To: design team
Subject: kick-off, 5-inch FPV freestyle quadcopter

Freestyle pilots ask us for a craft that arrives built and tuned, with digital video. We expect to sell 400 a year.

Targets
- 375 g without battery.
- Payload 0.33 kg: a 180 g four-cell pack (14.8 V) and a 150 g action camera, both on top.
- 14.5 N peak thrust per rotor; rotor speed up to 30,000 rpm.
- With propellers on, it fits a case bay of 340 x 310 mm.
- Flight camera tilt set by hand, at least 15 to 40 degrees up.
- In a nose-first crash the frame hits before the lens does.
- A bent or broken arm is changed with hand tools, without unsoldering.
- Outdoor use: dust, grass, hard landings.

It must take what pilots already own or can buy
- 5.1-inch three-blade propellers, 5 mm bore, hub 6.7 mm high.
- Motors on four M3 screws, 16 mm circle.
- Circuit boards with 30.5 x 30.5 mm holes.
- Camera 20 mm wide, two M2 holes a side, 5.2 mm apart.
- Video unit 29 x 29 x 13 mm, M2 on 20 x 20 mm.
- XT60 battery plug.

The motors carry our name and we sell spares for them, so we don't buy them complete. Worn bearings must be replaceable.

Cost: build cost below 400 dollars.

We are a general light-engineering firm. We have casting, welding, presswork, printing in rigid plastics, electronics assembly, turning, routing, rubber and plastics moulding, laser cutting, milling, sawing and surface treatment, plus the usual catalogue suppliers. Our only extraction for fibre dust is on the circuit-board router, so we don't cut carbon or glass laminates for structures.

---

**What the brief means in newtons**

Four rotors give 4 × 14.5 = 58 N. At the target mass with full payload, 0.705 kg, that is 82 m/s². The payload then presses on its deck with 0.33 × 82 = 27 N. Each arm carries 14.5 N at its end in flight and far more in a crash. Outdoor freestyle means regular crashes, so the parts that get hit must be separate and cheap.

**Where the four motors stand**

A 5.1-inch propeller sweeps 129.6 mm. The camera needs a cage in the nose, 32 mm wide outside.

- Square, motors 144 mm apart both ways: the blades reach to 7 mm from the centre line, and the cage reaches 16. They collide.
- Square, 178 mm apart: this clears the cage and just fits the bay. The arms grow from 114.5 to 126 mm, and deflection rises with the cube, by a third.
- 178 mm across and 144 fore and aft: front and rear discs clear each other by 14 mm and the cage's side plates by 8. The swept size is 308 × 274 mm.

I take the third.

**Separate arms, in metal**

A one-piece frame needs a blank of about 223 × 182 mm, against four of 130 × 31 for separate arms. That is two and a half times the plate, and one bent arm scraps it all. Cost and repair both say separate arms. Each arm has an inner screw hole on either side of its axis, so one shape fits all four corners.

With laminates excluded, a moulded glass-filled nylon arm would be roughly an eighth as stiff as aluminium. I choose 7075-T6, 4 mm thick and 19.5 mm wide, routed in one set-up. A pocket in the underside leaves 0.8 mm of skin and side rails that thin toward the motor as the bending moment falls. It saves about 6 g an arm. Near the pocket's inner end the stress is 14.5 N × 72 mm / 37 mm³ = 28 MPa. With about 500 MPa of yield, the arm bends permanently at roughly 250 N. I expect 0.6 mm of lift at full thrust and a first mode near 113 Hz; both are estimates to be tested.

**Holding the arm roots**

The roots lie between two 2 mm plates of 7075. An acetal key with a tongue in each root places them. Each arm takes two screws into press nuts in the main plate: a short one in the ear and a 30 mm one that also carries the boards. To change an arm, undo those two, with a spanner on the long one's lock nut, and the four motor screws. Cut the tape, lift the motor clear and draw the arm outward. The motor stays soldered.

Moulded nylon skids hold the arms 5 mm off the ground. The motor screws bear on bosses of the arm that pass through the skid, so no plastic creeps in their clamp.

**The deck for the payload**

Six turned standoffs, 30 mm long, carry the top plate. The boards and their screws need 22 mm and the doubled strap 3.3, which leaves 4.7. The payload's 27 N, midway on the 74.5 mm between front and middle standoffs, gives 503 N mm. Beside the largest window two rims of 5.2 × 2 mm remain, with a modulus of 6.9 mm³, so 73 MPa. The plate can afford its four windows, which save 9 g. A rubber pad keeps the pack from sliding.

**A motor of our own**

Thrust of 14.5 N from this disc needs about 310 W ideally. At an expected figure of merit of 0.7 it needs 443 W at 28,000 rpm, or 0.15 N m. An open outrunner drives the propeller directly.

For 30,000 rpm on 14.8 V, a 2,100 rpm/V winding runs at only 31,000 unloaded and leaves nothing for losses. At 2,450 it reaches 36,300. That winding gives 3.9 mN m per ampere: 18 A lasting gives 0.07 N m, and 40 A peak gives 0.156.

We buy the wound stator (23 mm across, 6 high, twelve teeth), because laminations and winding need tooling that 1,600 a year won't repay. We turn and mill the 7075 base and bell cap, and turn the steel flux ring and 42CrMo4 shaft. Fourteen magnets alternate in the ring with 0.25 mm of air gap. At 30,000 rpm, spin puts about 23 MPa of hoop stress in the ring, 15 from its own mass and 8 from the magnets.

Two 4 × 9 × 4 bearings enter the base from opposite ends. The shaft is pressed into the cap from below up to a collar, so the propeller nut can't pull it through. At its foot a screw, washer and O-ring take up end play and pass the thrust into the lower bearing. That screw is reached through a 7 mm hole in arm and skid. With it out, the bell lifts off; once the base is off the arm too, both bearings can be changed.

**A camera that tilts and gives way**

Two 3 mm side plates stand 26 mm apart, tied by two cross standoffs and a square bar screwed to the main plate. As the camera tilts, the lens rim comes up to 73.3 mm ahead of the craft's centre. The plates' noses therefore reach 75 mm and the lower standoff 74; noses of 72 would leave the rim 1.3 mm in front. The 20 mm camera hangs between 3 mm soft discs. One screw a side is the pivot; the second runs in an arc slot whose ends stop the tilt at 10 and 45 degrees. A toothed detent would hold harder but break in a crash, while friction slips. Camera and lens weigh 6.5 g, centred about 3.5 mm from the pivot, so they need under 2 N mm at 82 m/s². I expect 50 N mm of grip, to be tested.

**Soft parts are moulded**

Our printers run rigid plastics only. Camera discs and antenna holder are moulded in TPU, the wire guards in TPE and the pad in EPDM, all in simple two-part moulds. The holder's leaning bore needs a loose core, laid in by hand, which is acceptable at 400 a year.

**Current, boards and wires**

Four motors at 40 A draw 160 A for a few seconds. Two 1.7 milliohm switches conduct per motor: 4 × 40² × 0.0034 = 22 W, which the airstream must carry off. At 18 A lasting it is about 4.5 W. The speed controller sits below and the flight controller above, both on silicone grommets. Two 12 AWG leads run to the XT60, with a 560 µF capacitor at the pads. Three leads run along each arm under a guard and tape. The camera cable lies on the main plate beneath the boards.

**Bought parts**

Propellers come ready balanced, as pilots buy their spares. Camera, video unit, antenna, bearings, magnets and screws are bought too.

**Order of building**

Motors, boards with battery leads, and cage are built on the bench, where both boards are lacquered with motor pads, sockets and barometer masked. Press nuts, standoffs and video unit go on the main plate. The frame is turned over for key, arms and lower plate. Skids and motors follow, then cage, guards, speed controller, its soldering and the lacquer on those joints, flight controller, antenna, top plate, pad and strap. Propellers go on last, after the motor test.

**Check against the brief**

- Case bay: met, 308 × 274 mm in 340 × 310.
- Mass: missed. Frame plates and arms come to 125 g, motors with propellers 168, camera, boards and video 52, the rest 83: about 430 g. Metal arms are the price of having no laminate. Question to the buyer: will 430 g plus the action camera's cradle do, or shall we buy arms and plates ready cut in carbon, lighter but dearer?
- Payload: met for strength in flight, 73 MPa in the top plate against about 500 of yield, and full thrust is still 7.8 times the loaded weight. Not shown for hard landings: the plate yields at about 560 m/s², and what a landing reaches has to be worked out. Missed for the action camera's hold: it has no mount of its own and must ride under the battery strap; how well that holds is to be tested. It needs a strapped TPU cradle of its own, screwed to the top plate, at the cost of some grams. A common camera of this weight is about 72 × 51 × 34 mm; tilted up 20 degrees it takes 49 mm of length, and the pad leaves 30 mm of the plate. Where pack and cradle go has to be worked out with the craft's balance and the flight camera's view.
- Thrust and 30,000 rpm: to be tested, including pack sag at 160 A. The XT60 is rated 60 A, so full throttle must stay short. The flight controller reads the current and is set to throttle back to 60 A, at first after 2 seconds; how many the plug stands has to be tested. The model that follows has neither the action camera's cradle nor a full guard against upright branches yet; these two, the buyer's answer on mass and the sums still open in this list hold up its release.
- Tilt: met, 10 to 45 degrees against 15 to 40.
- Frame before lens: met against a flat wall, where the arm tips lead the lens by about 18 mm, and against a branch lying across the nose, which meets the side plates at least 1.1 mm before the lens rim at any lean and tilt. The noses stand up to 4.6 mm ahead of the glass and 13 mm to either side, which leaves it 70 degrees of view each way; whether the bought lens sees them is to be tested. Missed against an upright branch or pole that reaches in between the plates: the lower cross standoff stops it only up to 3 degrees of nose-down lean, and the craft flies with far more. At 30 degrees the standoff would have to stand another 8.5 mm ahead; how far it can go has to be worked out against the camera's view.
- Arm change without unsoldering: met.
- Replaceable bearings: met; their life is to be tested.
- Propeller, motor, board, camera, video and plug interfaces: met, with a 5 mm shaft threaded for a 6.7 mm hub, four M3 on 16 mm, board holes at 30.5, a 20 mm camera on M2 5.2 apart, a 29 × 29 × 13 video unit on 20 × 20, and an XT60.
- Outdoor use: to be tested. The boards are open to wet grass, and the lower screw heads clear flat ground by only 1.35 mm. Both boards are therefore lacquered, with sockets and barometer masked, and their soldered joints sealed. The skids' height has yet to be settled for rough ground, and the load of a landing on one skid compared with the arm's 250 N. Dust can enter the open motors, where only shields guard the bearings. The arms' first mode lies below hover speed (about 10,000 rpm, 167 Hz), so the rotors pass through it on spin-up.
- Built and tuned: built, as above; the flight controller's tuning isn't done and must be developed in test flights.
- 400 a year: about 8 craft and 32 motors a week; the shop hours for that are still to be added up. The dedicated tooling is mainly five small moulds, six with the cradle's.
- Cost: not costed, so the 400 dollars are not shown; parts and labour must be priced before release. One arm shape, small blanks, flat laser-cut plates, and bought stators and propellers serve it.

design.py (build123d, millimetres) builds the pieces and their assembly, and ends with product, the parts list, where each made piece names the folder of its shop programs. Its other words: bodies: what moves as one, the first standing still; joins: how the copies of a body hold; joints: a tree, each at 0 in the pose drawn; holds_by: the pair that keeps a setting, or hand, or load; flexible: thin and springy; stops: copies that meet at the end of a range; cables: drawn only; order: each copy with the way it comes from, and how far; show: about six seconds of the product at work; in_place: wound, tied or threaded where it sits; yearly: how many are made in a year; spec: the ratings, loads, sizes and flows of such a product; drives: what moves each axis; tools: tool points with their payload; balances: it walks, flies, swims or balances; tolerances: datums, sizes and fits that matter, by piece. Part 1 of 2:

FILE: design.py
"""Five-inch FPV freestyle quadcopter. The nose points to -y; left and right are as seen from ahead."""
import math

from build123d import *


# ---- Layout
MOTOR_X, MOTOR_Y = 89, 72
ARM_LENGTH = math.hypot(MOTOR_X, MOTOR_Y)
ARM_ANGLE = math.degrees(math.atan2(MOTOR_Y, MOTOR_X))
CORNERS = [(-1, -1), (1, -1), (1, 1), (-1, 1)]  # front left, front right, rear right, rear left
PROP_ANGLES = [343, 190, 34, 155]
SKID_H, ARM_T, PLATE_T, SIDE_T, POST_L = 5, 4, 2, 3, 30
ARM_TOP = SKID_H + ARM_T
DECK = ARM_TOP + PLATE_T
ROOF = DECK + POST_L
M3_CLEAR, M2_CLEAR = 3.2, 2.2
INSIDE_R = 1.6  # left by a 3 mm router bit

# ---- Arms and centre key
ARM_W, ARM_HEAD_R, ARM_TIP_R, ARM_TIP, ARM_NECK_R = 19.5, 15.5, 4, 28, 30
GUARD_POINT = math.degrees(math.acos((ARM_HEAD_R - ARM_TIP_R) / (ARM_TIP - ARM_TIP_R)))  # where its flanks leave the round
ROOT, ROOT_W, ROOT_TAPER = 12.3, 12.6, 26  # the arm narrows between the plates
KEY_PLAY, TONGUE_W, TONGUE_L, KEY_R, KEY_WINDOW = 0.2, 6, 3.5, 6, 19
ARM_SKIN, CHANNEL_SKIN, ARM_RIM = 1, 0.8, 1.5  # what the pockets in the arm's underside leave
CHANNEL = [(39, 3.2, 3.1), (93, 8.2, 3.1), (99, 8.2, 3.1)]  # half of the pocket whose rails taper with the bending moment
BOSS_D, BOSS_H = 4.8, 2.7  # the motor screws bear on bosses of the arm, this far below its top face
EAR_SCREW = 31
STACK_PITCH = 30.5  # standard 30.5 x 30.5 board stack
MOTOR_PCD, SHAFT_CLEAR = 16, 7  # standard 16 x 16 motor mount: two crossed pairs of M3, each 16 apart

# ---- Plates: half outlines as (x, y, corner radius)
EAR_Y = 27.5
EARS = [(40.5, -EAR_Y, 8), (19, 0, 10), (40.5, EAR_Y, 8)]
LOWER_CROTCH, LOWER_SHOULDER, LOWER_FLANK, LOWER_WAIST = 8, 21, (27.5, 10.9), 11.5  # the lower plate is a cross between its ears
CAGE_W = 26
NOSE_W, NOSE_Y = CAGE_W - 0.4, -44.5  # the side plates straddle the nose
TAIL_Y = 77.5
TAIL = [(15.5, EAR_Y, 4), (14.6, TAIL_Y, 4)]
TOP_FRONT = -45
TOP_EDGE = [(18.1, TOP_FRONT, 1.5), (18.7, -22, 200), (18.7, 8, 200), (15.6, TAIL_Y, 5)]
FRONT_POST = (8.9, -40.5)
MID_POST, TAIL_POST = (11, 34), (11, 73)  # the middle pair lifts off with the top plate, undone from below
POSTS = [(side * x, y) for x, y in (FRONT_POST, MID_POST, TAIL_POST) for side in (-1, 1)]
TOP_TAB_Y, TOP_TAB_L, TOP_SLOT, TOP_SLOT_R = -39.5, 4.4, (3.5, 5), 0.3
PRESS_NUT_HOLE = 4.2
STACK_WINDOW = [(0, 8, 3), (17.5, 24, 2)]  # half of the window under each end of the boards
TAIL_WINDOW = (52.5, 14, 44)  # y, width, length
TOP_WINDOWS = [(-2, 27, 20), (20.5, 26, 19), (49, 23.5, 21), (68.5, 13, 11)]  # under the pad and behind it
WINDOW_R = 3

# ---- Camera cage: places as (y, z)
LOW_BAR, HIGH_BAR, PIVOT = (-71.5, 8.9), (-48.2, 39.7), (-56, 21)
CAGE_FRONT, CAGE_BOTTOM, CAGE_TOP, CAGE_BROW, CAGE_CROWN = -75, 5, 43.6, 30, -56  # the nose leads the lens rim at every tilt
CAGE_BACK, TAB_PLAY = -30.6, 0.3
ANCHOR_W, ANCHOR_SCREWS, ANCHOR_TAP, ANCHOR_DRILL = 5, 6.2, 6, 7  # the square bar that screws the cage to the main plate
ANCHOR = (-35, DECK + ANCHOR_W / 2)
CAGE_BARS = [LOW_BAR, HIGH_BAR, ANCHOR]
CAGE_WINDOWS = [[(-46.8, 9.3, 2), (-39.3, 9.3, 2), (-39.3, 16, 2), (-33.6, 18.5, 2), (-33.6, 37.6, 2), (-43, 37.6, 2), (-48.5, 33, 2), (-46.8, 22, 8)],
                [(-72, 28, 2), (-51.5, 28, 2), (-51.5, 34, 3), (-55, 40.3, 2)],
                [(-72, 25, 2), (-72, 13.5, 2), (-63.5, 12.5, 2), (-63.5, 8.3, 1.5), (-49.8, 8.9, 2), (-49.8, 13.5, 2), (-62, 15.5, 2), (-62, 25, 2)]]
POST_D, POST_TAP, POST_DRILL, POST_EDGE, M3_CORE = 5, 7.5, 9.5, 0.3, 2.5
CAMERA_TILT, TILT_RANGE = 18, (10, 45)
CAMERA_W, CAMERA_H, CAMERA_BACK, CAMERA_FACE = 20, 19, 7.5, 3.5  # standard 20 mm micro camera
LENS_D, LENS_FRONT, LENS_L, LENS_NECK, GLASS_D, PUPIL_D = 14.2, 16, 6, 12.6, 8.4, 5
CAMERA_BEVEL, GRIP_L, GRIP_TEETH, GRIP_DEPTH = 1.5, 1.8, 40, 0.35
COAX_PLUG, COAX_TONGUE, COAX_KEY, CAMERA_SOCKET_Z = (7.4, 2.4, 2.2), (6, 1.4, 2.4), 0.6, 4  # width, height, length
CAMERA_SCREWS, CAMERA_TAP = 5.2, 3.2  # second M2 hole behind the pivot
SPACER_D, SPACER_T, SPACER_EDGE = 19.6, (CAGE_W - CAMERA_W) / 2, 0.6

# ---- Motor 2306: heights from the arm's top face
FOOT_W, FOOT_H, FOOT_BLEND, BASE_HUB_D = 4.8, 3.6, 1.6, 13
STATOR_SEAT_D, TUBE_D, TUBE_TOP, LAND_D = 12.4, 10.6, 12, 7.8
BEARING_BORE, BEARING_D, BEARING_W, BALL_PCD, BALL_D = 4, 9, 4, 6.5, 1.6  # 684
BEARING_Z, BEARING_SEAT = (1.4, TUBE_TOP - BEARING_W), BEARING_D - 0.01
LEAD_IN = 0.3
STATOR_D, STATOR_Z, STATOR_H, TEETH = 23, 5.7, 6, 12
YOKE_D, TOOTH_W, SHOE_T, SLOT_GAP, GLUE = 13.4, 2.2, 0.7, 1.4, 0.02
COIL_R, COIL_TURN, COIL_LAYERS, COIL_RISE = 6.8, 0.95, 4, 1.5
BELL_D, RING_BORE, RING_Z, RING_H, RING_EDGE = 29, 26.4, 5.5, 7.6, 0.3
RING_TOP = RING_Z + RING_H
MAGNETS, MAGNET_W, MAGNET_H, AIR_GAP = 14, 4.5, 6.2, 0.25
CAP_TOP, CAP_EDGE, CAP_UNDER, CAP_BORE = 15.5, 0.9, 13.9, 24.4
SEAT_D, SEAT_Z, CONE_D, CONE_Z = 11.5, 18.2, 17, 16.8
SPIGOT_Z, FINGER_H, NOTCH_W, PRESS = 11.1, 0.8, 4.6, 0.03
SPOKES, SPOKE_W, VENT_D, VENT_R = 5, 2.4, (12.6, 24), 1.1
SHAFT_D, SHAFT_TOP, THREAD_Z, SHAFT_HOLLOW, HOLLOW_L = 5, 32.2, 21, 2, 8
O_RING_CORD, O_RING_SQUEEZE = 1.2, 0.3  # with bearings at their full width; narrower ones leave 0.1 or more
SHAFT_FOOT = BEARING_Z[0] - O_RING_CORD + O_RING_SQUEEZE
JOURNAL_PLAY, STEP_D, STEP_H, COLLAR_D = 0.01, 5.4, 0.6, 6.6
FOOT_THREAD, FOOT_CORE, FOOT_TAP, FOOT_DRILL = 2.5, 2.05, 5, 6.5
SLEEVE_SPAN, SLEEVE_W, SLEEVE_H, LEAD_Z = (10.6, 23.5), 8, 3.6, 2.4

# ---- Propeller 5.1 x 4.1 x 3: heights from the hub's underside
HUB_D, HUB_H, HUB_BORE, DRAFT = 13.4, 6.7, 5.03, 0.6
HUB_POCKET_R, HUB_POCKET_W, HUB_POCKET_H, HUB_POCKET_ARC = 4.6, 1.5, 4.6, 30  # between the blades' roots
BLADES = 3
# radius, leading edge's y and z, trailing edge's y and z, greatest thickness, thickness of the trailing edge; the first rows flare into the hub
BLADE = [(3.2, 3.9, 4.6, -4.4, 2.2, 4.0, 2.4), (6.5, 4.4, 5.1, -4.4, 1.3, 3.0, 1.3), (10.5, 5.6, 5.7, -4.7, 0.3, 2.2, 0.5), (16, 7.1, 6.0, -4.9, -0.3, 1.8, 0.3),
         (24, 7.8, 5.8, -4.6, -0.3, 1.5, 0.3), (33, 7.3, 4.9, -3.8, -0.3, 1.3, 0.3), (43, 6.0, 3.7, -3.2, -0.1, 1.15, 0.3), (52, 4.2, 2.6, -3.4, 0.2, 1.0, 0.3),
         (59, 2.4, 2.0, -4.0, 0.4, 0.8, 0.3), (62.6, 0.7, 1.6, -4.4, 0.5, 0.65, 0.3), (64.6, -2.2, 1.1, -4.8, 0.6, 0.45, 0.3)]
CAMBER, NOSE = 0.05, 0.3  # shares of the chord: the camber, and the length of the round nose

# ---- Skid, wire guard and tape
SKID_D, SKID_DRAFT, SKID_EDGE, SKID_LUG = 25.4, 6, 0.6, 6
SKID_TOP = ARM_TOP - ARM_SKIN  # it reaches up into the arm's pocket
SKID_POCKET, SKID_WELL, SKID_PLAY, SKID_ROOT = 6.7, 21.4, 0.2, 0.5
GUARD_SPAN, GUARD_W, GUARD_H, GUARD_R, GUARD_EDGE, GUARD_SLOT = (55, 80), 10.6, 5, 2, 0.5, (7.2, 2.3)
TAPE_SPAN, TAPE_T, TAPE_LAP = (57, 79), 0.3, 3
TAPE_RIDGES, RIDGE_W, RIDGE_H = (5, 15.5), 1.4, 0.3
MOTOR_WIRE, WIRE_PITCH = 1.9, 2.2

# ---- Board stack
BOARD_T, BOARD_HOLE, BOARD_R = 1.6, 4, 3
ESC_SIZE, ESC_TAB, ESC_TAB_W, FC_SIZE = (37.6, 46), -25.8, 21, 37.6
TAB_SLOT_W, TAB_SLOT_END = 2.4, -19.6  # parts the plus pad from the minus pad
PRESS_NUT_H, GROMMET_D, GROMMET_LIP = 1.5, 6, 3.1
GROMMET_H = 2 * GROMMET_LIP + BOARD_T
ESC_Z = DECK + PRESS_NUT_H + GROMMET_LIP
FC_Z = ESC_Z + GROMMET_H
PHASE_PITCH, PHASE_Y = 3.9, 21.2
BATTERY_PAD = (-22.9, 4.8)
SOCKET_DEPTH, SOCKET_H, PLUG_OUT = 4.25, 2.9, 1.9  # JST SH, 1.0 pitch
SOCKET_MOUTH, ESC_SOCKET_Y, FC_SOCKET_Y = 18.3, -5, 4.6
HARNESS_WIRE, HARNESS_OUT, BUNDLE_R = 0.65, 5.5, 1.1
BUNDLE_SEATS = [0, 1, 7, 2, 6, 3, 5, 4]  # where each wire lies round the twisted bundle
CAP_D, CAP_L, CAP_X, CAP_Z, CAP_LEGS = 10, 16, -29, 21, 5
SHRINK_Z, SHRINK_T, SHRINK_GRIP = (20.6, 36.5), 0.25, 0.05

# ---- Battery lead: XT60 male plug
LEAD_D, LEAD_CORE, SOLDER_D, SOLDER_H = 4.4, 2.6, 4, 2.4
PLUG_AT, PLUG_AXIS, PLUG_WIDE = (0.2, -3.4, 76.8), (0.64, -0.17, 0.75), (0.3, 0.95, -0.04)
PLUG_W, PLUG_T, PLUG_L, PLUG_CUT, PLUG_WALL, PLUG_WELL, PIN_PITCH, PIN_D = 15.6, 8.1, 16, 2.6, 0.7, 8, 7.2, 3.5
PLUG_RIB, PLUG_SEAM = (1, 0.6), (0.3, 0.1)  # width, height
BOOT_L, CUP_L, CUP_D, CUP_BORE, CUP_FLOOR = 11.5, 4, 4.2, 2.7, 0.5
LEAD_BEND = [(-22.2, 44), (-17.5, 56)]  # x, z

# ---- Video unit and antenna
VIDEO_Y, VIDEO_SIZE, VIDEO_H, VIDEO_PITCH, VIDEO_FOOT = 52.5, 29, 13, 20, 1.5  # standard 20 x 20 mount
VIDEO_SOCKET_Z, COAX_SOCKET_Z, UFL_Y = 9.5, 4, 12.4  # from the unit's feet and middle
UFL_D, UFL_H, UFL_CAP, UFL_TAIL = 2, 1.2, (2.8, 1.9), 2.6  # U.FL antenna socket and plug
CAMERA_COAX, ANTENNA_COAX = 1.6, 1.2
MAST_AT, MAST_LEAN = (0, 79.5, 33), 40
MAST_D, MAST_BORE, FLARE, HEAD_D, HEAD_END, HEAD_EDGE = 8.2, 4, (16, 28), 15.3, 39.5, (0.3, 2)
ANTENNA_D, ANTENNA_END, ANTENNA_R, STEM_D = 12.6, 43.6, 2.6, 3.6
COLLET_D, COLLET_H, WEB_T, MAST_ROOT, MAST_ROOT_D, ROOT_BLEND, LEDGE = 8, 13, 3.6, (-12, 5), 10, 1.2, 1.2
HOLDER_GRIP = 0.4  # the soft bores are this much under what they grip, less their draft

# ---- Battery pad and strap
PAD_Y, PAD_W, PAD_T, PAD_R, PAD_EDGE = (-15, 62), (33, 28.5), 3, 3, 1.2
PAD_CELL, PAD_CELL_H, PAD_PITCH, PAD_ROWS = 6.2, 1.8, 10, range(-4, 3)  # cushion cells; one row covers the middle screws
STRAP_Y, STRAP_W, STRAP_T = 9.5, 20, 1.8
STRAP_UNDER = ROOF - STRAP_T / 2
# centre lines as (x, z, bend radius)
STRAP_LOOP = [(27.5, 50, 0), (25.5, 44.5, 8), (20.5, STRAP_UNDER, 4), (-21.5, STRAP_UNDER, 3.5), (-26.3, 55, 14), (-15, 67.6, 16), (2.5, 69.6, 20), (28, 53, 0)]
STRAP_FLAP = [(31.8, 53, 0), (3.2, 71.4, 22), (-18, 69.2, 0)]
STRAP_HEM = [(30.6, 50, 0), (27.3, 43, 9), (20.5, STRAP_UNDER - 1.5, 5), (12, STRAP_UNDER - 1.5, 0)]
BUCKLE_BARS, BUCKLE_WIRE, FOLD_D = [(28.9, 49.4), (30, 53.4)], 1.5, 4.2

UP = (Align.CENTER, Align.CENTER, Align.MIN)


def polar(r, degrees):
    return r * math.cos(math.radians(degrees)), r * math.sin(math.radians(degrees))


def turned(point, degrees):
    return tuple(Vector(*point).rotate(Axis.Z, degrees))[:2]


def outline(corners):
    """A face through corners (x, y, radius)."""
    with BuildSketch(mode=Mode.PRIVATE) as shape:
        Polygon(*[c[:2] for c in corners], align=None)
        for x, y, radius in corners:
            if radius:
                fillet(shape.vertices().sort_by_distance((x, y, 0))[0], radius)
    face = shape.sketch.face()
    return face if face.normal_at().Z > 0 else -face


def both_sides(half):
    return half + [(-x, y, r) for x, y, r in reversed(half)]


def about_x(half):
    """A face that is symmetric about the x axis."""
    return outline(half + [(x, -y, r) for x, y, r in reversed(half)])


def lathe_section(points):
    """The half section (radius, z) of a round piece."""
    return Plane.XZ * outline([(*p, 0)[:3] for p in points])


def drill_point(d):
    return d / 2 / math.tan(math.radians(70))


STACK_HOLES = [(sx * STACK_PITCH / 2, sy * STACK_PITCH / 2) for sx, sy in CORNERS]
EAR_HOLES = [(sx * polar(EAR_SCREW, ARM_ANGLE)[0], sy * polar(EAR_SCREW, ARM_ANGLE)[1]) for sx, sy in CORNERS]
VIDEO_HOLES = [(sx * VIDEO_PITCH / 2, VIDEO_Y + sy * VIDEO_PITCH / 2) for sx, sy in CORNERS]
ANCHOR_HOLES = [(side * ANCHOR_SCREWS / 2, ANCHOR[0]) for side in (-1, 1)]
MOTOR_HOLES = [polar(MOTOR_PCD / 2, 45 + 90 * k) for k in range(4)]


# ---- Frame
def arm_head(inset=0.0):
    """The round under the motor with its guard point."""
    r = ARM_HEAD_R - inset
    x, y = polar(r, GUARD_POINT)
    with BuildSketch(mode=Mode.PRIVATE) as head:
        Circle(r)
        add(outline([(x, -y, 0), (r / math.cos(math.radians(GUARD_POINT)), 0, ARM_TIP_R - inset), (x, y, 0)]))
    return Pos(ARM_LENGTH, 0) * head.sketch.face()


def make_arm():
    """It has a stack screw's hole on either side of its axis, and so fits every corner."""
    x, y = turned(STACK_HOLES[2], -ARM_ANGLE)
    with BuildPart() as arm:
        with BuildSketch() as plan:
            add(arm_head())
            add(about_x([(ARM_LENGTH, ARM_W / 2, 0), (ROOT_TAPER, ARM_W / 2, 10), (ROOT, ROOT_W / 2, INSIDE_R), (ROOT, TONGUE_W / 2, INSIDE_R), (ROOT + TONGUE_L, TONGUE_W / 2, INSIDE_R)]))
            fillet([v for v in plan.vertices() if abs(abs(v.Y) - ARM_W / 2) < 0.01 and v.X > ARM_LENGTH / 2], ARM_NECK_R)
        extrude(amount=ARM_T)
        extrude(about_x(CHANNEL), amount=ARM_T - CHANNEL_SKIN, mode=Mode.SUBTRACT)
        extrude(arm_head(ARM_RIM), amount=ARM_T - ARM_SKIN, dir=(0, 0, 1), mode=Mode.SUBTRACT)
        with Locations((EAR_SCREW, 0), (x, y), (x, -y)):
            Hole(M3_CLEAR / 2)
        with Locations((ARM_LENGTH, 0, ARM_T - BOSS_H)):
            Hole(SHAFT_CLEAR / 2)
            with Locations(*MOTOR_HOLES):
                Cylinder(BOSS_D / 2, BOSS_H, align=UP)
                Hole(M3_CLEAR / 2)
    return arm.part


def make_centre_key():
    face, side, end = ROOT - KEY_PLAY, TONGUE_W / 2 - KEY_PLAY, ROOT + TONGUE_L - KEY_PLAY
    tongue = [(face, -side, INSIDE_R - KEY_PLAY), (end, -side, INSIDE_R), (end, side, INSIDE_R), (face, side, INSIDE_R - KEY_PLAY)]
    across, along = (face / v for v in polar(1, ARM_ANGLE))
    quarter = [(*turned(p[:2], ARM_ANGLE), p[2]) for p in tongue]
    right = [(x, -y, r) for x, y, r in reversed(quarter)] + [(across, 0, KEY_R)] + quarter + [(0, along, KEY_R)]
    with BuildPart() as key:
        extrude(outline(right + [(-x, -y, r) for x, y, r in right]), amount=ARM_T)
        Hole(KEY_WINDOW / 2)
    return key.part


def make_lower_plate():
    quarter = [(*LOWER_FLANK, 4), EARS[-1], (LOWER_SHOULDER, EAR_Y, 4)]
    right = [(x, -y, r) for x, y, r in reversed(quarter)] + [(LOWER_WAIST, 0, 4)] + quarter + [(0, LOWER_CROTCH, 4)]
    with BuildPart() as plate:
        extrude(outline(right + [(-x, -y, r) for x, y, r in right]), amount=PLATE_T)
        with Locations(*STACK_HOLES, *EAR_HOLES):
            Hole(M3_CLEAR / 2)
    return plate.part


def make_main_plate():
    with BuildPart() as plate:
        with BuildSketch():
            add(outline(both_sides([(NOSE_W / 2, NOSE_Y, 3), (NOSE_W / 2, -EAR_Y, 3), *EARS, *TAIL])))
            with PolarLocations(0, 2):
                add(outline(STACK_WINDOW[:1] + both_sides(STACK_WINDOW[1:])), mode=Mode.SUBTRACT)
            with Locations((0, TAIL_WINDOW[0])):
                RectangleRounded(*TAIL_WINDOW[1:], WINDOW_R, mode=Mode.SUBTRACT)
        extrude(amount=PLATE_T)
        with Locations(*POSTS, *ANCHOR_HOLES):
            Hole(M3_CLEAR / 2)
        with Locations(*EAR_HOLES, *STACK_HOLES):
            Hole(PRESS_NUT_HOLE / 2)
        with Locations(*VIDEO_HOLES):
            Hole(M2_CLEAR / 2)
    return plate.part


def make_top_plate():
    with BuildPart() as plate:
        with BuildSketch():
            add(outline(both_sides(TOP_EDGE)))
            with Locations((0, TOP_TAB_Y)), GridLocations(CAGE_W + SIDE_T, 0, 2, 1):
                RectangleRounded(*TOP_SLOT, TOP_SLOT_R, mode=Mode.SUBTRACT)
            for y, width, length in TOP_WINDOWS:
                with Locations((0, y)):
                    RectangleRounded(width, length, WINDOW_R, mode=Mode.SUBTRACT)
        extrude(amount=PLATE_T)
        with Locations(*POSTS):
            Hole(M3_CLEAR / 2)
    return plate.part


def make_side_plate():
    """Lies flat: its x and y are the craft's y and z."""
    ahead, behind, step, land = TOP_TAB_Y - TOP_TAB_L / 2, TOP_TAB_Y + TOP_TAB_L / 2, TOP_FRONT - TAB_PLAY, ROOF - TAB_PLAY
    with BuildPart() as plate:
        with BuildSketch():
            add(outline([(CAGE_FRONT, CAGE_BOTTOM, 3.9), (CAGE_BACK, CAGE_BOTTOM + 1.5, 2), (CAGE_BACK, land, 1), (behind, land, TAB_PLAY), (behind, ROOF + PLATE_T, TAB_PLAY),
                         (ahead, ROOF + PLATE_T, TAB_PLAY), (ahead, land, TAB_PLAY), (step, land, TAB_PLAY), (step, CAGE_TOP, 1), (CAGE_CROWN, CAGE_TOP, 6), (CAGE_FRONT, CAGE_BROW, 8)]))
            add([outline(window) for window in CAGE_WINDOWS], mode=Mode.SUBTRACT)
            with BuildLine(mode=Mode.PRIVATE):
                swing = CenterArc(PIVOT, CAMERA_SCREWS, -TILT_RANGE[0] - 1, TILT_RANGE[0] - TILT_RANGE[1] + 2)
            SlotArc(swing, M2_CLEAR, mode=Mode.SUBTRACT)  # its ends stop the tilt
        extrude(amount=SIDE_T)
        with Locations(*CAGE_BARS):
            Hole(M3_CLEAR / 2)
        with Locations(PIVOT):
            Hole(M2_CLEAR / 2)
    return plate.part


def tapped_end(tap, drill):
    """The half section of a blind M3 hole, from its point to its mouth."""
    return [(0, drill + drill_point(M3_CORE)), (M3_CORE / 2, drill), (M3_CORE / 2, tap), (1.5, tap), (1.5, 0)]


def make_cage_anchor():
    """Along z. The side plates are screwed to its ends, and two screws through it hold it on the main plate."""
    with BuildPart() as anchor:
        Box(ANCHOR_W, ANCHOR_W, CAGE_W, align=UP)
        hole = revolve(lathe_section(tapped_end(ANCHOR_TAP, ANCHOR_DRILL) + [(0, 0)]), Axis.Z, mode=Mode.PRIVATE)
        add([hole, mirror(hole, Plane.XY.offset(CAGE_W / 2), mode=Mode.PRIVATE)], mode=Mode.SUBTRACT)
        with Locations(*[Pos(0, 0, CAGE_W / 2 + x) * Rot(90, 0, 0) for x, _ in ANCHOR_HOLES]):
            Hole(1.5)
    return anchor.part


def standoff(length):
    """Knurled, and tapped M3 at both ends."""
    end = tapped_end(POST_TAP, POST_DRILL) + [(POST_D / 2 - POST_EDGE, 0), (POST_D / 2, POST_EDGE)]
    with BuildPart() as post:
        revolve(lathe_section(end + [(x, length - z) for x, z in reversed(end)]), Axis.Z)
    return post.part


def make_upright_standoff():
    return standoff(POST_L)


def make_cross_standoff():
    return standoff(CAGE_W)


def make_skid():
    """Stands on z = 0. The arm's bosses pass through its floor and take the screws' clamp; the rims of the heads only keep it on."""
    lean, well = math.tan(math.radians(SKID_DRAFT)), ARM_TOP - BOSS_H
    with BuildPart() as skid:
        revolve(lathe_section([(0, 0), (SKID_D / 2 - SKID_H * lean, 0, SKID_EDGE), (SKID_D / 2 + (SKID_TOP - SKID_H) * lean, SKID_TOP), (0, SKID_TOP)]), Axis.Z)
        with BuildSketch(Plane.XY.offset(SKID_TOP)), PolarLocations(SKID_D / 2 - 1.3, 4, 45):
            Rectangle(3, SKID_LUG)  # a flat lug beside each screw
        extrude(amount=-SKID_TOP, taper=SKID_DRAFT / 2)
        Cone(SKID_WELL / 2 + 0.1, SKID_WELL / 2, well, align=UP, mode=Mode.SUBTRACT)
        with Locations(*MOTOR_HOLES):
            Cone(SKID_POCKET / 2 + 0.1, SKID_POCKET / 2, well, align=UP, mode=Mode.SUBTRACT)
        fillet(skid.edges().filter_by_position(Axis.Z, well - 0.01, well + 0.01), SKID_ROOT)
        Hole(SHAFT_CLEAR / 2)
        with Locations(*MOTOR_HOLES):
            Hole((BOSS_D + SKID_PLAY) / 2)
    return skid.part


def make_wire_guard():
    """A sleeve along z, drafted both ways from its middle."""
    half = (GUARD_SPAN[1] - GUARD_SPAN[0]) / 2
    with BuildPart() as guard:
        with BuildSketch():
            RectangleRounded(GUARD_W, GUARD_H, GUARD_R)
        extrude(amount=half, taper=DRAFT)
        fillet(guard.edges().group_by(Axis.Z)[-1], GUARD_EDGE)
        with BuildSketch():
            SlotOverall(*GUARD_SLOT)
        extrude(amount=half, taper=-DRAFT, mode=Mode.SUBTRACT)
        mirror(about=Plane.XY)
    return guard.part


def make_tape():
    """Wound round arm and guard; along z, with the arm's top face at y = 0."""
    def girth(grow):
        with BuildSketch(mode=Mode.PRIVATE) as hull:
            with Locations((0, -ARM_T / 2)):
                Rectangle(ARM_W + 2 * grow, ARM_T + 2 * grow)
            foot, centre = Vector(ARM_W / 2 + grow, grow), Vector(GUARD_W / 2 - GUARD_R, GUARD_H - GUARD_R)
            way = centre - foot
            slope = math.atan2(way.Y, -way.X) + math.asin((GUARD_R + grow) / way.length)
            add(outline(both_sides([(foot.X, foot.Y, 0), (foot.X - GUARD_H / math.tan(slope), GUARD_H + grow, GUARD_R + grow)])))
        return hull.sketch
    with BuildPart() as tape:
        extrude(girth(TAPE_T / 2), amount=TAPE_SPAN[1] - TAPE_SPAN[0])
        extrude(Pos(0, 0, TAPE_LAP) * girth(TAPE_T), amount=TAPE_SPAN[1] - TAPE_SPAN[0] - TAPE_LAP)  # the second turn
        for z in TAPE_RIDGES:
            extrude(Pos(0, 0, z) * split(girth(TAPE_T + RIDGE_H), Plane.ZX.offset(GUARD_H / 2), mode=Mode.PRIVATE), amount=RIDGE_W)
        extrude(girth(0), amount=TAPE_SPAN[1] - TAPE_SPAN[0], mode=Mode.SUBTRACT)
    return tape.part


# ---- Motor
def make_motor_base():
    tube, seat, land, low = TUBE_D / 2, BEARING_SEAT / 2, LAND_D / 2, BEARING_Z[0] + BEARING_W
    with BuildPart() as base:
        with BuildSketch() as cross:
            Circle(BASE_HUB_D / 2)
            for angle in (45, 135):
                SlotCenterToCenter(MOTOR_PCD, FOOT_W, rotation=angle)
            fillet([v for v in cross.vertices() if abs(math.hypot(v.X, v.Y) - BASE_HUB_D / 2) < 0.01 and abs(v.Y) > 1], FOOT_BLEND)
        extrude(amount=FOOT_H)
        revolve(lathe_section([(0, FOOT_H), (STATOR_SEAT_D / 2, FOOT_H), (STATOR_SEAT_D / 2, STATOR_Z), (tube, STATOR_Z), (tube, TUBE_TOP - LEAD_IN), (tube - LEAD_IN, TUBE_TOP), (0, TUBE_TOP)]), Axis.Z)
        revolve(lathe_section([(0, 0), (seat + LEAD_IN, 0), (seat, LEAD_IN), (seat, low), (land, low), (land, BEARING_Z[1]), (seat, BEARING_Z[1]),
                               (seat, TUBE_TOP - LEAD_IN), (seat + LEAD_IN / 2, TUBE_TOP), (0, TUBE_TOP)]), Axis.Z, mode=Mode.SUBTRACT)
        with Locations(*MOTOR_HOLES):
            Cylinder(1.5, FOOT_H, align=UP, mode=Mode.SUBTRACT)
    return base.part


def make_stator_core():
    with BuildPart() as core:
        with BuildSketch(Plane.XY.offset(STATOR_Z)):
            Circle(STATOR_D / 2)
            Circle(STATOR_D / 2 - SHOE_T, mode=Mode.SUBTRACT)
            with PolarLocations(STATOR_D / 2, TEETH, 180 / TEETH):
                Rectangle(4 * SHOE_T, SLOT_GAP, mode=Mode.SUBTRACT)
            with PolarLocations(STATOR_D / 4, TEETH):
                Rectangle(STATOR_D / 2 - SHOE_T, TOOTH_W)
            Circle(YOKE_D / 2)
            Circle(TUBE_D / 2 + GLUE, mode=Mode.SUBTRACT)
        extrude(amount=STATOR_H)
    return core.part


def make_stator_windings():
    """Twelve coils, their links, and the lead-out toward -x."""
    with BuildPart() as coil:
        for k in range(COIL_LAYERS):
            r = COIL_R + k * COIL_TURN
            width = 2 * r * math.tan(math.pi / TEETH) - 0.4
            with BuildPart() as layer:
                with BuildSketch(Plane.YZ.offset(r - 0.05 * bool(k))), Locations((0, STATOR_Z + STATOR_H / 2)):
                    RectangleRounded(width, STATOR_H + 2 * COIL_RISE, 1.4)
                extrude(amount=COIL_TURN + 0.05 * bool(k))
                chamfer(layer.edges().group_by(Axis.X)[-1], 0.3)
        with Locations((STATOR_D / 4, 0, STATOR_Z)):
            Box(STATOR_D, TOOTH_W, STATOR_H, align=UP, mode=Mode.SUBTRACT)
    with BuildPart() as windings:
        with PolarLocations(0, TEETH):
            add(coil.part)
        with BuildSketch(Plane.XY.offset(STATOR_Z - COIL_RISE - 0.1)):
            Circle(COIL_R + 1.2)
            Circle(COIL_R + 0.3, mode=Mode.SUBTRACT)
        extrude(amount=0.7)
        with Locations((-SLEEVE_SPAN[0], 0, LEAD_Z - 1)):
            Box(2.6, 2 * WIRE_PITCH + 1, 3.2, align=(Align.MIN, Align.CENTER, Align.MIN))
    return windings.part


def make_lead_sleeve():
    with BuildPart() as sleeve:
        with BuildSketch(Plane.YZ.offset(-SLEEVE_SPAN[1])), Locations((0, LEAD_Z)):
            SlotOverall(SLEEVE_W, SLEEVE_H)
            SlotOverall(SLEEVE_W - 1.2, SLEEVE_H - 1.2, mode=Mode.SUBTRACT)
        extrude(amount=SLEEVE_SPAN[1] - SLEEVE_SPAN[0])
    return sleeve.part


def make_bell_cap():
    rim, spigot, inside, bore = BELL_D / 2, (RING_BORE + PRESS) / 2, CAP_BORE / 2, SHAFT_D / 2
    with BuildPart() as cap:
        revolve(lathe_section([(bore, CAP_UNDER + LEAD_IN), (bore + LEAD_IN, CAP_UNDER), (inside, CAP_UNDER), (inside, SPIGOT_Z), (spigot - LEAD_IN, SPIGOT_Z), (spigot, SPIGOT_Z + LEAD_IN), (spigot, RING_TOP),
                               (rim, RING_TOP), (rim, CAP_TOP - CAP_EDGE), (rim - CAP_EDGE, CAP_TOP), (CONE_D / 2, CAP_TOP), (SEAT_D / 2, CONE_Z), (SEAT_D / 2, SEAT_Z), (bore, SEAT_Z)]), Axis.Z)
        with BuildSketch() as vents:
            Circle(VENT_D[1] / 2)
            Circle(VENT_D[0] / 2, mode=Mode.SUBTRACT)
            with PolarLocations(BELL_D / 4, SPOKES):
                Rectangle(BELL_D / 2, SPOKE_W, mode=Mode.SUBTRACT)
            fillet(vents.vertices(), VENT_R)
        extrude(amount=SEAT_Z, mode=Mode.SUBTRACT)
        with Locations((0, 0, SPIGOT_Z)), PolarLocations(inside, MAGNETS):
            Box(4, NOTCH_W, FINGER_H, align=UP, mode=Mode.SUBTRACT)  # the fingers between space the magnets
    return cap.part


def make_flux_ring():
    outer, inner, edge = BELL_D / 2, RING_BORE / 2, RING_EDGE
    with BuildPart() as ring:
        revolve(lathe_section([(inner, RING_Z), (outer - edge, RING_Z), (outer, RING_Z + edge), (outer, RING_TOP), (inner + edge, RING_TOP), (inner, RING_TOP - edge)]), Axis.Z)
    return ring.part


def make_magnet():
    with BuildPart() as magnet:
        with BuildSketch(Plane.XY.offset(SPIGOT_Z + FINGER_H)):
            Circle(RING_BORE / 2 - GLUE)
            Circle(STATOR_D / 2 + AIR_GAP, mode=Mode.SUBTRACT)
            Rectangle(BELL_D, MAGNET_W, align=(Align.MIN, Align.CENTER), mode=Mode.INTERSECT)
        extrude(amount=-MAGNET_H)
    return magnet.part


def make_motor_shaft():
    journal, seat, thread, tap = (BEARING_BORE - JOURNAL_PLAY) / 2, (SHAFT_D + PRESS) / 2, SHAFT_D / 2, SHAFT_FOOT + FOOT_TAP
    hollow, drilled = SHAFT_TOP - HOLLOW_L, SHAFT_FOOT + FOOT_DRILL
    with BuildPart() as shaft:
        revolve(lathe_section([(0, drilled + drill_point(FOOT_CORE)), (FOOT_CORE / 2, drilled), (FOOT_CORE / 2, tap), (FOOT_THREAD / 2, tap), (FOOT_THREAD / 2, SHAFT_FOOT),
                               (journal - LEAD_IN, SHAFT_FOOT), (journal, SHAFT_FOOT + LEAD_IN), (journal, TUBE_TOP), (STEP_D / 2, TUBE_TOP), (STEP_D / 2, TUBE_TOP + STEP_H),
                               (COLLAR_D / 2, TUBE_TOP + STEP_H), (COLLAR_D / 2, CAP_UNDER), (seat, CAP_UNDER), (seat, SEAT_Z - LEAD_IN), (thread, SEAT_Z),
                               (thread, SHAFT_TOP - 0.5), (thread - 0.5, SHAFT_TOP), (SHAFT_HOLLOW / 2, SHAFT_TOP), (SHAFT_HOLLOW / 2, hollow), (0, hollow - drill_point(SHAFT_HOLLOW))]), Axis.Z)
    return shaft.part


def blade_point(station, hand, u, side=0):
    """u runs from the trailing edge (0) to the leading edge (1); side 1 is the back, -1 the face, 0 the camber line."""
    x, lead_y, lead_z, trail_y, trail_z, thick, edge = station
    chord, rise, crest = lead_y - trail_y, lead_z - trail_z, 1 - NOSE
    depth = thick * math.sqrt(max(1 - ((u - crest) / NOSE) ** 2, 0)) if u > crest else thick - (thick - edge) * (1 - u / crest) ** 2
    slope = rise / chord + 4 * CAMBER * (1 - 2 * u)
    return x, hand * (trail_y + u * chord), trail_z + u * rise + 4 * CAMBER * chord * u * (1 - u) + side * depth / 2 * math.hypot(1, slope)


def section_spline(points):
    return Edge.make_spline([Vector(p) for p in points], parameters=list(range(len(points))))


def propeller(hand):
    """hand 1 turns anticlockwise, seen from above."""
    sections = []
    for station in BLADE:
        skin = [blade_point(station, hand, math.cos(math.radians(a)), 1 if a > 0 else -1) for a in range(-90, 91, 10)]
        sections.append(Face(Wire([section_spline(skin), Edge.make_line(skin[-1], skin[0])])))
    with BuildPart() as blade:
        loft(sections)
    lean = HUB_H * math.tan(math.radians(DRAFT))
    with BuildPart() as prop:
        Cone(HUB_D / 2, HUB_D / 2 - lean, HUB_H, align=UP)
        with PolarLocations(0, BLADES):
            add(blade.part)
        Hole(HUB_BORE / 2)  # for a 5 mm shaft
        with BuildSketch():
            for k in range(BLADES):
                with BuildLine(mode=Mode.PRIVATE):
                    arc = CenterArc((0, 0), HUB_POCKET_R, (k + 0.5) * 360 / BLADES - HUB_POCKET_ARC / 2, HUB_POCKET_ARC)
                SlotArc(arc, HUB_POCKET_W)
            with PolarLocations(HUB_POCKET_R, BLADES):
                Circle(HUB_POCKET_W / 2)  # only a pin behind each root, which pulls with 200 N
        extrude(amount=HUB_POCKET_H, taper=1, mode=Mode.SUBTRACT)
    return prop.part


def make_propeller_ccw():
    return propeller(1)


def make_propeller_cw():
    return propeller(-1)


# ---- Camera: the pivot is the x axis, and it looks along -y
def coax_tongue(tight=0.0):
    """The keyed tongue of a camera cable's plug, from z = 0 down."""
    x, y = (COAX_TONGUE[0] + tight) / 2, COAX_TONGUE[1] / 2
    return Solid.extrude(outline(both_sides([(x, -y, 0), (x, y - COAX_KEY, 0), (x - COAX_KEY, y, 0)])), (0, 0, -COAX_TONGUE[2]))


def make_coax_plug():
    with BuildPart() as plug:
        Box(*COAX_PLUG, align=UP)
        add(coax_tongue(PRESS))
    return plug.part


CAMERA_SOCKET = Pos(0, CAMERA_BACK, CAMERA_SOCKET_Z) * Rot(-90, 0, 0)


def make_camera_case():
    with BuildPart() as case:
        with BuildSketch(Plane.XZ.offset(-CAMERA_BACK)):
            RectangleRounded(CAMERA_W, CAMERA_H, CAMERA_BEVEL + 0.2)
        extrude(amount=CAMERA_BACK + CAMERA_FACE)
        chamfer(case.edges().group_by(Axis.Y)[0], CAMERA_BEVEL)
        with BuildSketch(Plane.XZ.offset(CAMERA_FACE)):
            Circle(LENS_NECK / 2)
        extrude(amount=LENS_FRONT - LENS_L - CAMERA_FACE)
        with Locations(*[Pos(side * CAMERA_W / 2, y, 0) * Rot(0, 90, 0) for side in (-1, 1) for y in (0, CAMERA_SCREWS)]):
            Cylinder(1, 2 * CAMERA_TAP, mode=Mode.SUBTRACT)
        with Locations(CAMERA_SOCKET):
            add(coax_tongue(), mode=Mode.SUBTRACT)
    return case.part


def make_camera_lens():
    r, glass, pupil, back = LENS_D / 2, GLASS_D / 2, PUPIL_D / 2, LENS_FRONT - LENS_L
    with BuildPart() as lens:
        with BuildSketch():
            add(outline([(0, -back, 0), (r, -back, 0), (r, -LENS_FRONT, 0.8), (glass + 0.4, -LENS_FRONT, 0), (glass, 1.2 - LENS_FRONT, 0), (pupil + 0.5, 0.7 - LENS_FRONT, 0),
                         (pupil, 1.2 - LENS_FRONT, 0), (pupil / 2, 0.6 - LENS_FRONT, 3), (0, 0.6 - LENS_FRONT, 0)]))
        revolve(axis=Axis.Y)
        with BuildSketch(Plane.XZ.offset(back)), PolarLocations(r, GRIP_TEETH):
            RegularPolygon(GRIP_DEPTH, 4)  # the serrated focusing grip
        extrude(amount=GRIP_L, mode=Mode.SUBTRACT)
    return lens.part


def make_camera_spacer():
    with BuildPart() as spacer:
        Cylinder(SPACER_D / 2, SPACER_T, align=UP)
        chamfer(spacer.edges().group_by(Axis.Z)[-1], SPACER_EDGE)
        with Locations((0, 0), (0, CAMERA_SCREWS)):
            Hole(M2_CLEAR / 2 + 0.1)
    return spacer.part


# ---- Boards and what hangs on them
def make_speed_controller():
    x, y, tab, slot = ESC_SIZE[0] / 2, ESC_SIZE[1] / 2, ESC_TAB_W / 2, TAB_SLOT_W / 2
    with BuildPart() as board:
        extrude(about_x([(x, y, BOARD_R), (-x, y, BOARD_R), (-x, tab, 1), (ESC_TAB, tab, 1), (ESC_TAB, slot, 0.5), (TAB_SLOT_END, slot, 1)]), amount=BOARD_T)
        with Locations(*STACK_HOLES):
            Hole(BOARD_HOLE / 2)
    return board.part


def make_flight_controller():
    with BuildPart() as board:
        with BuildSketch():
            RectangleRounded(FC_SIZE, FC_SIZE, BOARD_R)
        extrude(amount=BOARD_T)
        with Locations(*STACK_HOLES):
            Hole(BOARD_HOLE / 2)
    return board.part


def make_grommet():
    lip, waist, top = GROMMET_D / 2, BOARD_HOLE / 2, GROMMET_LIP + BOARD_T
    with BuildPart() as grommet:
        revolve(lathe_section([(1.5, 0), (lip, 0, 0.7), (lip, GROMMET_LIP), (waist, GROMMET_LIP), (waist, top), (lip, top), (lip, GROMMET_H, 0.7), (1.5, GROMMET_H)]), Axis.Z)
    return grommet.part


def socket_room(ways, tight=0.0):
    """What a JST SH plug fills behind the socket's mouth."""
    depth, width = SOCKET_DEPTH - 1.2, ways + 0.6 + tight
    return Solid.make_box(depth, width, SOCKET_H - 0.9, Plane((-depth, -width / 2, 0.5)))


def make_socket(ways):
    """JST SH, side entry: it stands on z = 0, its mouth at x = 0 faces +x."""
    with BuildPart() as socket:
        Box(SOCKET_DEPTH, ways + 2, SOCKET_H, align=(Align.MAX, Align.CENTER, Align.MIN))
        add(socket_room(ways), mode=Mode.SUBTRACT)
    return socket.part


def make_harness_plug(ways):
    with BuildPart() as plug:
        add(socket_room(ways, PRESS))
        with Locations((0, 0, 0.1)):
            Box(PLUG_OUT, ways + 1.6, SOCKET_H - 0.1, align=(Align.MIN, Align.CENTER, Align.MIN))
    return plug.part


def make_capacitor():
    """Stands on its legs, which reach along +x to the battery pads."""
    r, drop, leg = CAP_D / 2, CAP_Z - ESC_Z - BOARD_T, 0.4
    with BuildPart() as capacitor:
        revolve(lathe_section([(0, 0), (r, 0, 0.6), (r, 1.6), (r - 0.4, 2.2), (r, 2.8), (r, CAP_L, 0.8), (r - 1.3, CAP_L), (r - 1.3, CAP_L - 0.2), (0, CAP_L - 0.2)]), Axis.Z)
        with Locations((0, 0, CAP_L - 0.2)), PolarLocations(0, 2, 30, 180):
            Box(CAP_D - 3.4, 0.4, 0.4, mode=Mode.SUBTRACT)  # vent score
        for y in (-CAP_LEGS / 2, CAP_LEGS / 2):
            with BuildLine():
                FilletPolyline((0, y, 0.5), (0, y, leg - drop), (BATTERY_PAD[0] - 1 - CAP_X, y, leg - drop), radius=1.2)
            with BuildSketch(Plane.XY.offset(0.5)), Locations((0, y)):
                Circle(leg)
            sweep()
    return capacitor.part


def make_capacitor_sleeve():
    """Shrunk round the capacitor and both battery leads."""
    def girth(grow):
        lead, can = Vector(BATTERY_PAD), Vector(CAP_X, 0)
        way, small, large = lead - can, LEAD_D / 2 + grow, CAP_D / 2 + grow
        normal = Vector(polar(1, math.degrees(math.atan2(way.Y, way.X) + math.acos((large - small) / way.length))))
        a, b, c = can + normal * large, lead + normal * small, lead + Vector(small, 0)
        flip = lambda p: (p.X, -p.Y)
        with BuildSketch(mode=Mode.PRIVATE) as hull:
            with BuildLine():
                ThreePointArc(flip(a), (CAP_X - large, 0), a)
                Line(a, b), RadiusArc(b, c, small), Line(c, flip(c)), RadiusArc(flip(c), flip(b), small), Line(flip(b), flip(a))
            make_face()
        return hull.sketch
    with BuildPart() as sleeve:
        extrude(girth(SHRINK_T), amount=SHRINK_Z[1] - SHRINK_Z[0], dir=(0, 0, 1))
        extrude(girth(-SHRINK_GRIP), amount=SHRINK_Z[1] - SHRINK_Z[0], dir=(0, 0, 1), mode=Mode.SUBTRACT)
    return sleeve.part


PLUG_Z = Vector(PLUG_AXIS).normalized()
PLUG_PLANE = Plane(PLUG_AT, Vector(PLUG_WIDE) - PLUG_Z * Vector(PLUG_WIDE).dot(PLUG_Z), PLUG_Z)


def make_battery_plug():
    """XT60 male housing; its mouth faces +z."""
    def section(inset):
        x, y = PLUG_W / 2 - inset, PLUG_T / 2 - inset
        return outline([(-x, -y, 0.4), (x - PLUG_CUT, -y, 0.4), (x, PLUG_CUT - y, 0.4), (x, y - PLUG_CUT, 0.4), (x - PLUG_CUT, y, 0.4), (-x, y, 0.4)])
    with BuildPart() as plug:
        extrude(section(0), amount=PLUG_L)
        chamfer(plug.edges().group_by(Axis.Z)[0], 0.3)
        extrude(Pos(0, 0, PLUG_L) * section(PLUG_WALL), amount=-PLUG_WELL, mode=Mode.SUBTRACT)
        with GridLocations(PIN_PITCH, 0, 2, 1):
            Hole(PIN_D / 2)
        with Locations((0, 0, 4)), GridLocations(0, PLUG_T, 1, 2):
            Box(PLUG_W - 6, 0.8, 5, mode=Mode.SUBTRACT)  # finger grips
        with Locations((0, 0, PLUG_L - PLUG_WELL)), GridLocations(0, PLUG_T - 2 * PLUG_WALL, 1, 2):
            Box(PLUG_RIB[0], 2 * PLUG_RIB[1], PLUG_WELL, align=UP)  # guide ribs
        with Locations((-PLUG_W / 2, 0, 0.3)):
            Box(2 * PLUG_SEAM[1], PLUG_SEAM[0], PLUG_L - 0.3, align=UP)  # mould seam
    return plug.part


def make_plug_pin():
    with BuildPart() as pin:
        revolve(lathe_section([(0, -CUP_FLOOR), (CUP_BORE / 2, -CUP_FLOOR), (CUP_BORE / 2, -CUP_L), (CUP_D / 2, -CUP_L), (CUP_D / 2, 0), (PIN_D / 2, 0), (PIN_D / 2, PLUG_L - 1, 1), (0, PLUG_L - 1)]), Axis.Z)
        with Locations((0, CUP_D / 2, -CUP_L)):
            Box(CUP_D, CUP_D - 1, CUP_L - 2 * CUP_FLOOR, align=UP, mode=Mode.SUBTRACT)  # the solder cup is open to one side
        with Locations((0, 0, PLUG_L)), PolarLocations(0, 2, 0, 180):
            Box(PIN_D, 0.4, 12, mode=Mode.SUBTRACT)
    return pin.part


def make_plug_boot():
    """Shrink sleeve over the two solder cups."""
    with BuildPart() as boot:
        with BuildSketch():
            SlotCenterToCenter(PIN_PITCH, PLUG_T - 1)
        with BuildSketch(Plane.XY.offset(-BOOT_L)):
            SlotCenterToCenter(PIN_PITCH, LEAD_D + 1)
        loft()
        with GridLocations(PIN_PITCH, 0, 2, 1):
            Hole(LEAD_D / 2)
    return boot.part


def make_battery_lead(side):
    """12 AWG silicone wire from its solder joint on the board to the plug's cup; side -1 is the front one."""
    foot = Vector(BATTERY_PAD[0], side * BATTERY_PAD[1], ESC_Z + BOARD_T)
    cup, entry = (PLUG_PLANE.from_local_coords((side * PIN_PITCH / 2, 0, -depth)) for depth in (CUP_L, BOOT_L))
    stripped, free = foot + Vector(0, 0, SOLDER_H), Vector(foot.X, foot.Y, SHRINK_Z[1])
    bend = [(x, foot.Y + (entry.Y - foot.Y) * k / 3, z) for k, (x, z) in enumerate(LEAD_BEND)]
    with BuildPart() as lead:
        with BuildLine():
            Line(stripped, free)
            Spline(free, *bend, entry, tangents=[(0, 0, 1), PLUG_Z])
            Line(entry, cup)
        with BuildSketch(Plane(stripped)):
            Circle(LEAD_D / 2)
        sweep()
        with Locations(foot):
            Cone(SOLDER_D / 2, LEAD_CORE / 2, SOLDER_H, align=UP)
        with Locations(Plane(cup, z_dir=PLUG_Z).location):
            Cylinder(LEAD_CORE / 2, CUP_L - CUP_FLOOR, align=UP)  # the stripped end
    return lead.part

VIDEO_SOCKET = Pos(0, -VIDEO_SIZE / 2, VIDEO_SOCKET_Z) * Rot(0, 0, -90)
COAX_SOCKET = Pos(0, -VIDEO_SIZE / 2, COAX_SOCKET_Z) * Rot(90, 0, 0)
UFL_SOCKET = Pos(0, UFL_Y, VIDEO_FOOT + VIDEO_H)


def make_video_unit():
    """The sockets for harness and camera face the boards; the antenna's stands on top."""
    with BuildPart() as unit:
        with BuildSketch(Plane.XY.offset(VIDEO_FOOT)):
            RectangleRounded(VIDEO_SIZE, VIDEO_SIZE, 3)
        extrude(amount=VIDEO_H)
        with Locations((0, 0, VIDEO_FOOT + VIDEO_H)), GridLocations(3.2, 0, 7, 1):
            Box(1.6, VIDEO_SIZE - 8, 1.6, mode=Mode.SUBTRACT)  # cooling ribs
        with GridLocations(VIDEO_PITCH, VIDEO_PITCH, 2, 2):
            Cylinder(2.2, VIDEO_FOOT, align=UP)
            Cylinder(1, 5, align=UP, mode=Mode.SUBTRACT)
        add([VIDEO_SOCKET * socket_room(6), COAX_SOCKET * coax_tongue()], mode=Mode.SUBTRACT)
        with Locations(UFL_SOCKET):
            Cylinder(UFL_D / 2, UFL_H, align=UP)
    return unit.part


def make_antenna_plug():
    """U.FL; its crimped tail points to +y."""
    with BuildPart() as plug:
        Cylinder(UFL_CAP[0] / 2, UFL_CAP[1], align=UP)
        with Locations((0, 0, UFL_CAP[1])):
            Box(ANTENNA_COAX + 0.4, UFL_TAIL, ANTENNA_COAX + 0.4, align=(Align.CENTER, Align.MIN, Align.MAX))
        Cylinder((UFL_D - PRESS) / 2, UFL_H, align=UP, mode=Mode.SUBTRACT)
    return plug.part


MAST = Pos(MAST_AT) * Rot(-MAST_LEAN, 0, 0)


HOLDER_Z = ROOF - COLLET_H


def mast_room():
    """The way of the antenna's lead, and the socket that grips its head."""
    socket, seat, lean = (ANTENNA_D - HOLDER_GRIP) / 2, FLARE[1] + 2, math.tan(math.radians(DRAFT))
    bore = [(MAST_BORE / 2 + z * lean, z) for z in (MAST_ROOT[0], FLARE[0])]
    return MAST * Solid.revolve(lathe_section([(0, MAST_ROOT[0]), *bore, (socket - LEDGE, seat), (socket, seat), (socket + (HEAD_END - seat) * lean, HEAD_END), (0, HEAD_END)]), 360, Axis.Z)


def collet_rooms():
    bore = (POST_D - HOLDER_GRIP) / 2
    return [Solid.make_cone(bore + COLLET_H * math.tan(math.radians(DRAFT)), bore, COLLET_H, Plane((x, y, HOLDER_Z))) for x, y in POSTS[4:]]


def make_antenna_holder():
    """Two soft collets that grip the tail standoffs under the top plate, a web between them, and the mast that leans back."""
    mast, head, root = MAST_D / 2, HEAD_D / 2, MAST_ROOT_D / 2
    with BuildPart() as holder:
        with Locations(MAST):
            add(Solid.revolve(lathe_section([(0, MAST_ROOT[0]), (root, MAST_ROOT[0]), (root, MAST_ROOT[1]), (mast, FLARE[0], 8), (head, FLARE[1], 10), (head, HEAD_END - HEAD_EDGE[1], 2),
                                             (head - HEAD_EDGE[0], HEAD_END), (0, HEAD_END)]), 360, Axis.Z))
        with BuildSketch(Plane.XY.offset(HOLDER_Z - COLLET_H)), Locations((0, TAIL_POST[1])):
            Rectangle(2 * TAIL_POST[0], WEB_T)
        extrude(amount=2 * COLLET_H, taper=DRAFT)
        split(bisect_by=Plane.XY.offset(HOLDER_Z), keep=Keep.TOP)
        fillet([e for e in holder.edges().filter_by(GeomType.ELLIPSE) if HOLDER_Z + 0.1 < e.center().Z < ROOF and e.center().Y > TAIL_POST[1]], ROOT_BLEND)
        with Locations((0, 0, HOLDER_Z)), Locations(*POSTS[4:]):
            Cone(COLLET_D / 2, COLLET_D / 2 - COLLET_H * math.tan(math.radians(DRAFT)), COLLET_H, align=UP)
        add([mast_room(), *collet_rooms()], mode=Mode.SUBTRACT)
    return holder.part


def make_antenna():
    r = ANTENNA_D / 2
    with BuildPart() as antenna:
        revolve(lathe_section([(0, 0), (STEM_D / 2, 0), (STEM_D / 2, FLARE[1] + 2), (r, FLARE[1] + 2), (r, ANTENNA_END, ANTENNA_R), (0, ANTENNA_END)]), Axis.Z)
    return antenna.part


# ---- Battery pad and strap
def make_battery_pad():
    with BuildPart() as pad:
        extrude(outline(both_sides([(PAD_W[0] / 2, PAD_Y[0], PAD_R), (PAD_W[1] / 2, PAD_Y[1], PAD_R)])), amount=PAD_T)
        fillet(pad.edges().group_by(Axis.Z)[-1], PAD_EDGE)
        with Locations(*[(column * MID_POST[0], MID_POST[1] + row * PAD_PITCH) for column in (-1, 0, 1) for row in PAD_ROWS]):
            Cylinder(PAD_CELL / 2, PAD_CELL_H, align=UP, mode=Mode.SUBTRACT)
    return pad.part


def make_strap():
    """Its section lies in x and y; it is as wide as z."""
    with BuildPart() as strap:
        with BuildSketch():
            for run in (STRAP_LOOP, STRAP_FLAP, STRAP_HEM):
                with BuildLine(mode=Mode.PRIVATE) as middle:
                    FilletPolyline(*[p[:2] for p in run], radius=[p[2] for p in run[1:-1]])
                add(Face(middle.wire().offset_2d(STRAP_T / 2)))
            with Locations(*BUCKLE_BARS):
                Circle(FOLD_D / 2)
                Circle(BUCKLE_WIRE / 2, mode=Mode.SUBTRACT)
        extrude(amount=STRAP_W, dir=(0, 0, 1))
        tip = STRAP_FLAP[-1]
        with BuildSketch(Plane.XZ.offset(-tip[1] - STRAP_T)):
            with Locations((tip[0] - STRAP_T / 2, STRAP_W / 2)):
                Rectangle(STRAP_W / 2, STRAP_W, align=(Align.MIN, Align.CENTER))
            with Locations((tip[0] + STRAP_W / 2 - STRAP_T / 2, STRAP_W / 2)):
                Circle(STRAP_W / 2, mode=Mode.SUBTRACT)
        extrude(amount=1.6 * STRAP_T, mode=Mode.SUBTRACT)  # round end
    return strap.part


def make_buckle():
    (ax, ay), (bx, by) = BUCKLE_BARS
    with BuildPart() as buckle:
        with BuildLine() as ring:
            FilletPolyline((ax, ay, -1.6), (ax, ay, STRAP_W + 1.6), (bx, by, STRAP_W + 1.6), (bx, by, -1.6), radius=1.5, close=True)
        with BuildSketch(Plane((ax, ay, STRAP_W / 2))):
            Circle(BUCKLE_WIRE / 2)
        sweep()
    return buckle.part


# ---- Standard parts
def make_button_screw(d, length):
    """ISO 7380."""
    head, high, key = {2.5: (4.7, 1.4, 1.5), 3: (5.7, 1.65, 2)}[d]
    with BuildPart() as screw:
        with BuildSketch(Plane.XZ):
            with BuildLine():
                Polyline((0.2 * head, high), (0, high), (0, -length), (d / 2 - 0.3, -length), (d / 2, 0.3 - length), (d / 2, 0), (head / 2, 0), (head / 2, 0.25))
                RadiusArc((head / 2, 0.25), (0.2 * head, high), -head / 2)
            make_face()
        revolve(axis=Axis.Z)
        with BuildSketch(Plane.XY.offset(high)):
            RegularPolygon(key / 2, 6, major_radius=False)
        extrude(amount=-0.65 * high, mode=Mode.SUBTRACT)
    return screw.part


def make_m2_screw(length):
    """ISO 7045."""
    with BuildPart() as screw:
        revolve(lathe_section([(0, -length), (0.75, -length), (1, 0.25 - length), (1, 0), (2, 0), (2, 1.6, 0.9), (0, 1.6)]), Axis.Z)
        with Locations((0, 0, 1.6)), PolarLocations(0, 2, 0, 180):
            Box(2.1, 0.5, 1.8, mode=Mode.SUBTRACT)
    return screw.part


def make_nut(d, flats, high, collar=0.0, flange=0.0):
    """A hexagon nut, with the collar of a nylon insert above and a flange below."""
    with BuildPart() as nut:
        with BuildSketch():
            RegularPolygon(flats / 2, 6, major_radius=False)
        extrude(amount=high)
        revolve(lathe_section([(0, 0), (flats, 0), (flats / 2 + 1, high - 0.6), (flats / 2, high), (0, high)]), Axis.Z, mode=Mode.INTERSECT)
        if collar:
            revolve(lathe_section([(0, high), (0.48 * flats, high), (0.48 * flats, high + collar, collar / 2), (0, high + collar)]), Axis.Z)
        if flange:
            revolve(lathe_section([(0, 0), (flange / 2, 0), (flange / 2, 0.9), (flats / 2 - 0.2, 1.8), (0, 1.8)]), Axis.Z)
        Hole(d / 2)
    return nut.part


def make_press_nut():  # the teeth that bite into the plate are left out
    with BuildPart() as nut:
        revolve(lathe_section([(1.5, -0.9), (PRESS_NUT_HOLE / 2, -0.9), (PRESS_NUT_HOLE / 2, 0), (3.15, 0), (3.15, PRESS_NUT_H), (1.5, PRESS_NUT_H)]), Axis.Z)
    return nut.part


def make_ring(bore, outside, high):
    with BuildPart() as ring:
        Cylinder(outside / 2, high, align=UP)
        Hole(bore / 2)
    return ring.part


def make_outer_ring():
    """With its shields, and its row of balls as one ring."""
    with BuildPart() as ring:
        revolve(lathe_section([(2.9, 0.3), (3.8, 0.3), (3.8, 0), (BEARING_D / 2, 0), (BEARING_D / 2, BEARING_W), (3.8, BEARING_W), (3.8, BEARING_W - 0.3), (2.9, BEARING_W - 0.3)]), Axis.Z)
        with Locations((0, 0, BEARING_W / 2)):
            Torus(BALL_PCD / 2, BALL_D / 2)
    return ring.part


def make_inner_ring():
    with BuildPart() as ring:
        Cylinder(2.8, BEARING_W, align=UP)
        Hole(BEARING_BORE / 2)
        with Locations((0, 0, BEARING_W / 2)):
            Torus(BALL_PCD / 2, BALL_D / 2 + 0.02, mode=Mode.SUBTRACT)
    return ring.part


def make_o_ring():
    with BuildPart() as ring:
        Torus((BEARING_BORE + O_RING_CORD) / 2, O_RING_CORD / 2)
    return ring.part


# ---- Places
ARMS = [Rot(0, 0, math.degrees(math.atan2(sy * MOTOR_Y, sx * MOTOR_X))) for sx, sy in CORNERS]  # x runs outward
MOTORS = [arm * Pos(ARM_LENGTH, 0, ARM_TOP) for arm in ARMS]
ROTORS = [Pos(sx * MOTOR_X, sy * MOTOR_Y, ARM_TOP) * Rot(0, 0, a) for (sx, sy), a in zip(CORNERS, PROP_ANGLES)]
BELLS = [Pos(sx * MOTOR_X, sy * MOTOR_Y, ARM_TOP) * Rot(0, 0, a) for (sx, sy), a in zip(CORNERS, (270, 298, 195, 5))]
ALONG_ARM = Location(Plane(origin=(0, 0, 0), x_dir=(0, 1, 0), z_dir=(1, 0, 0)))  # z along x, y up
FLIP = Rot(180, 0, 0)
CAMERA = Pos(0, *PIVOT) * Rot(-CAMERA_TILT, 0, 0)
STRAP = Pos(0, STRAP_Y + STRAP_W, 0) * Rot(90, 0, 0)
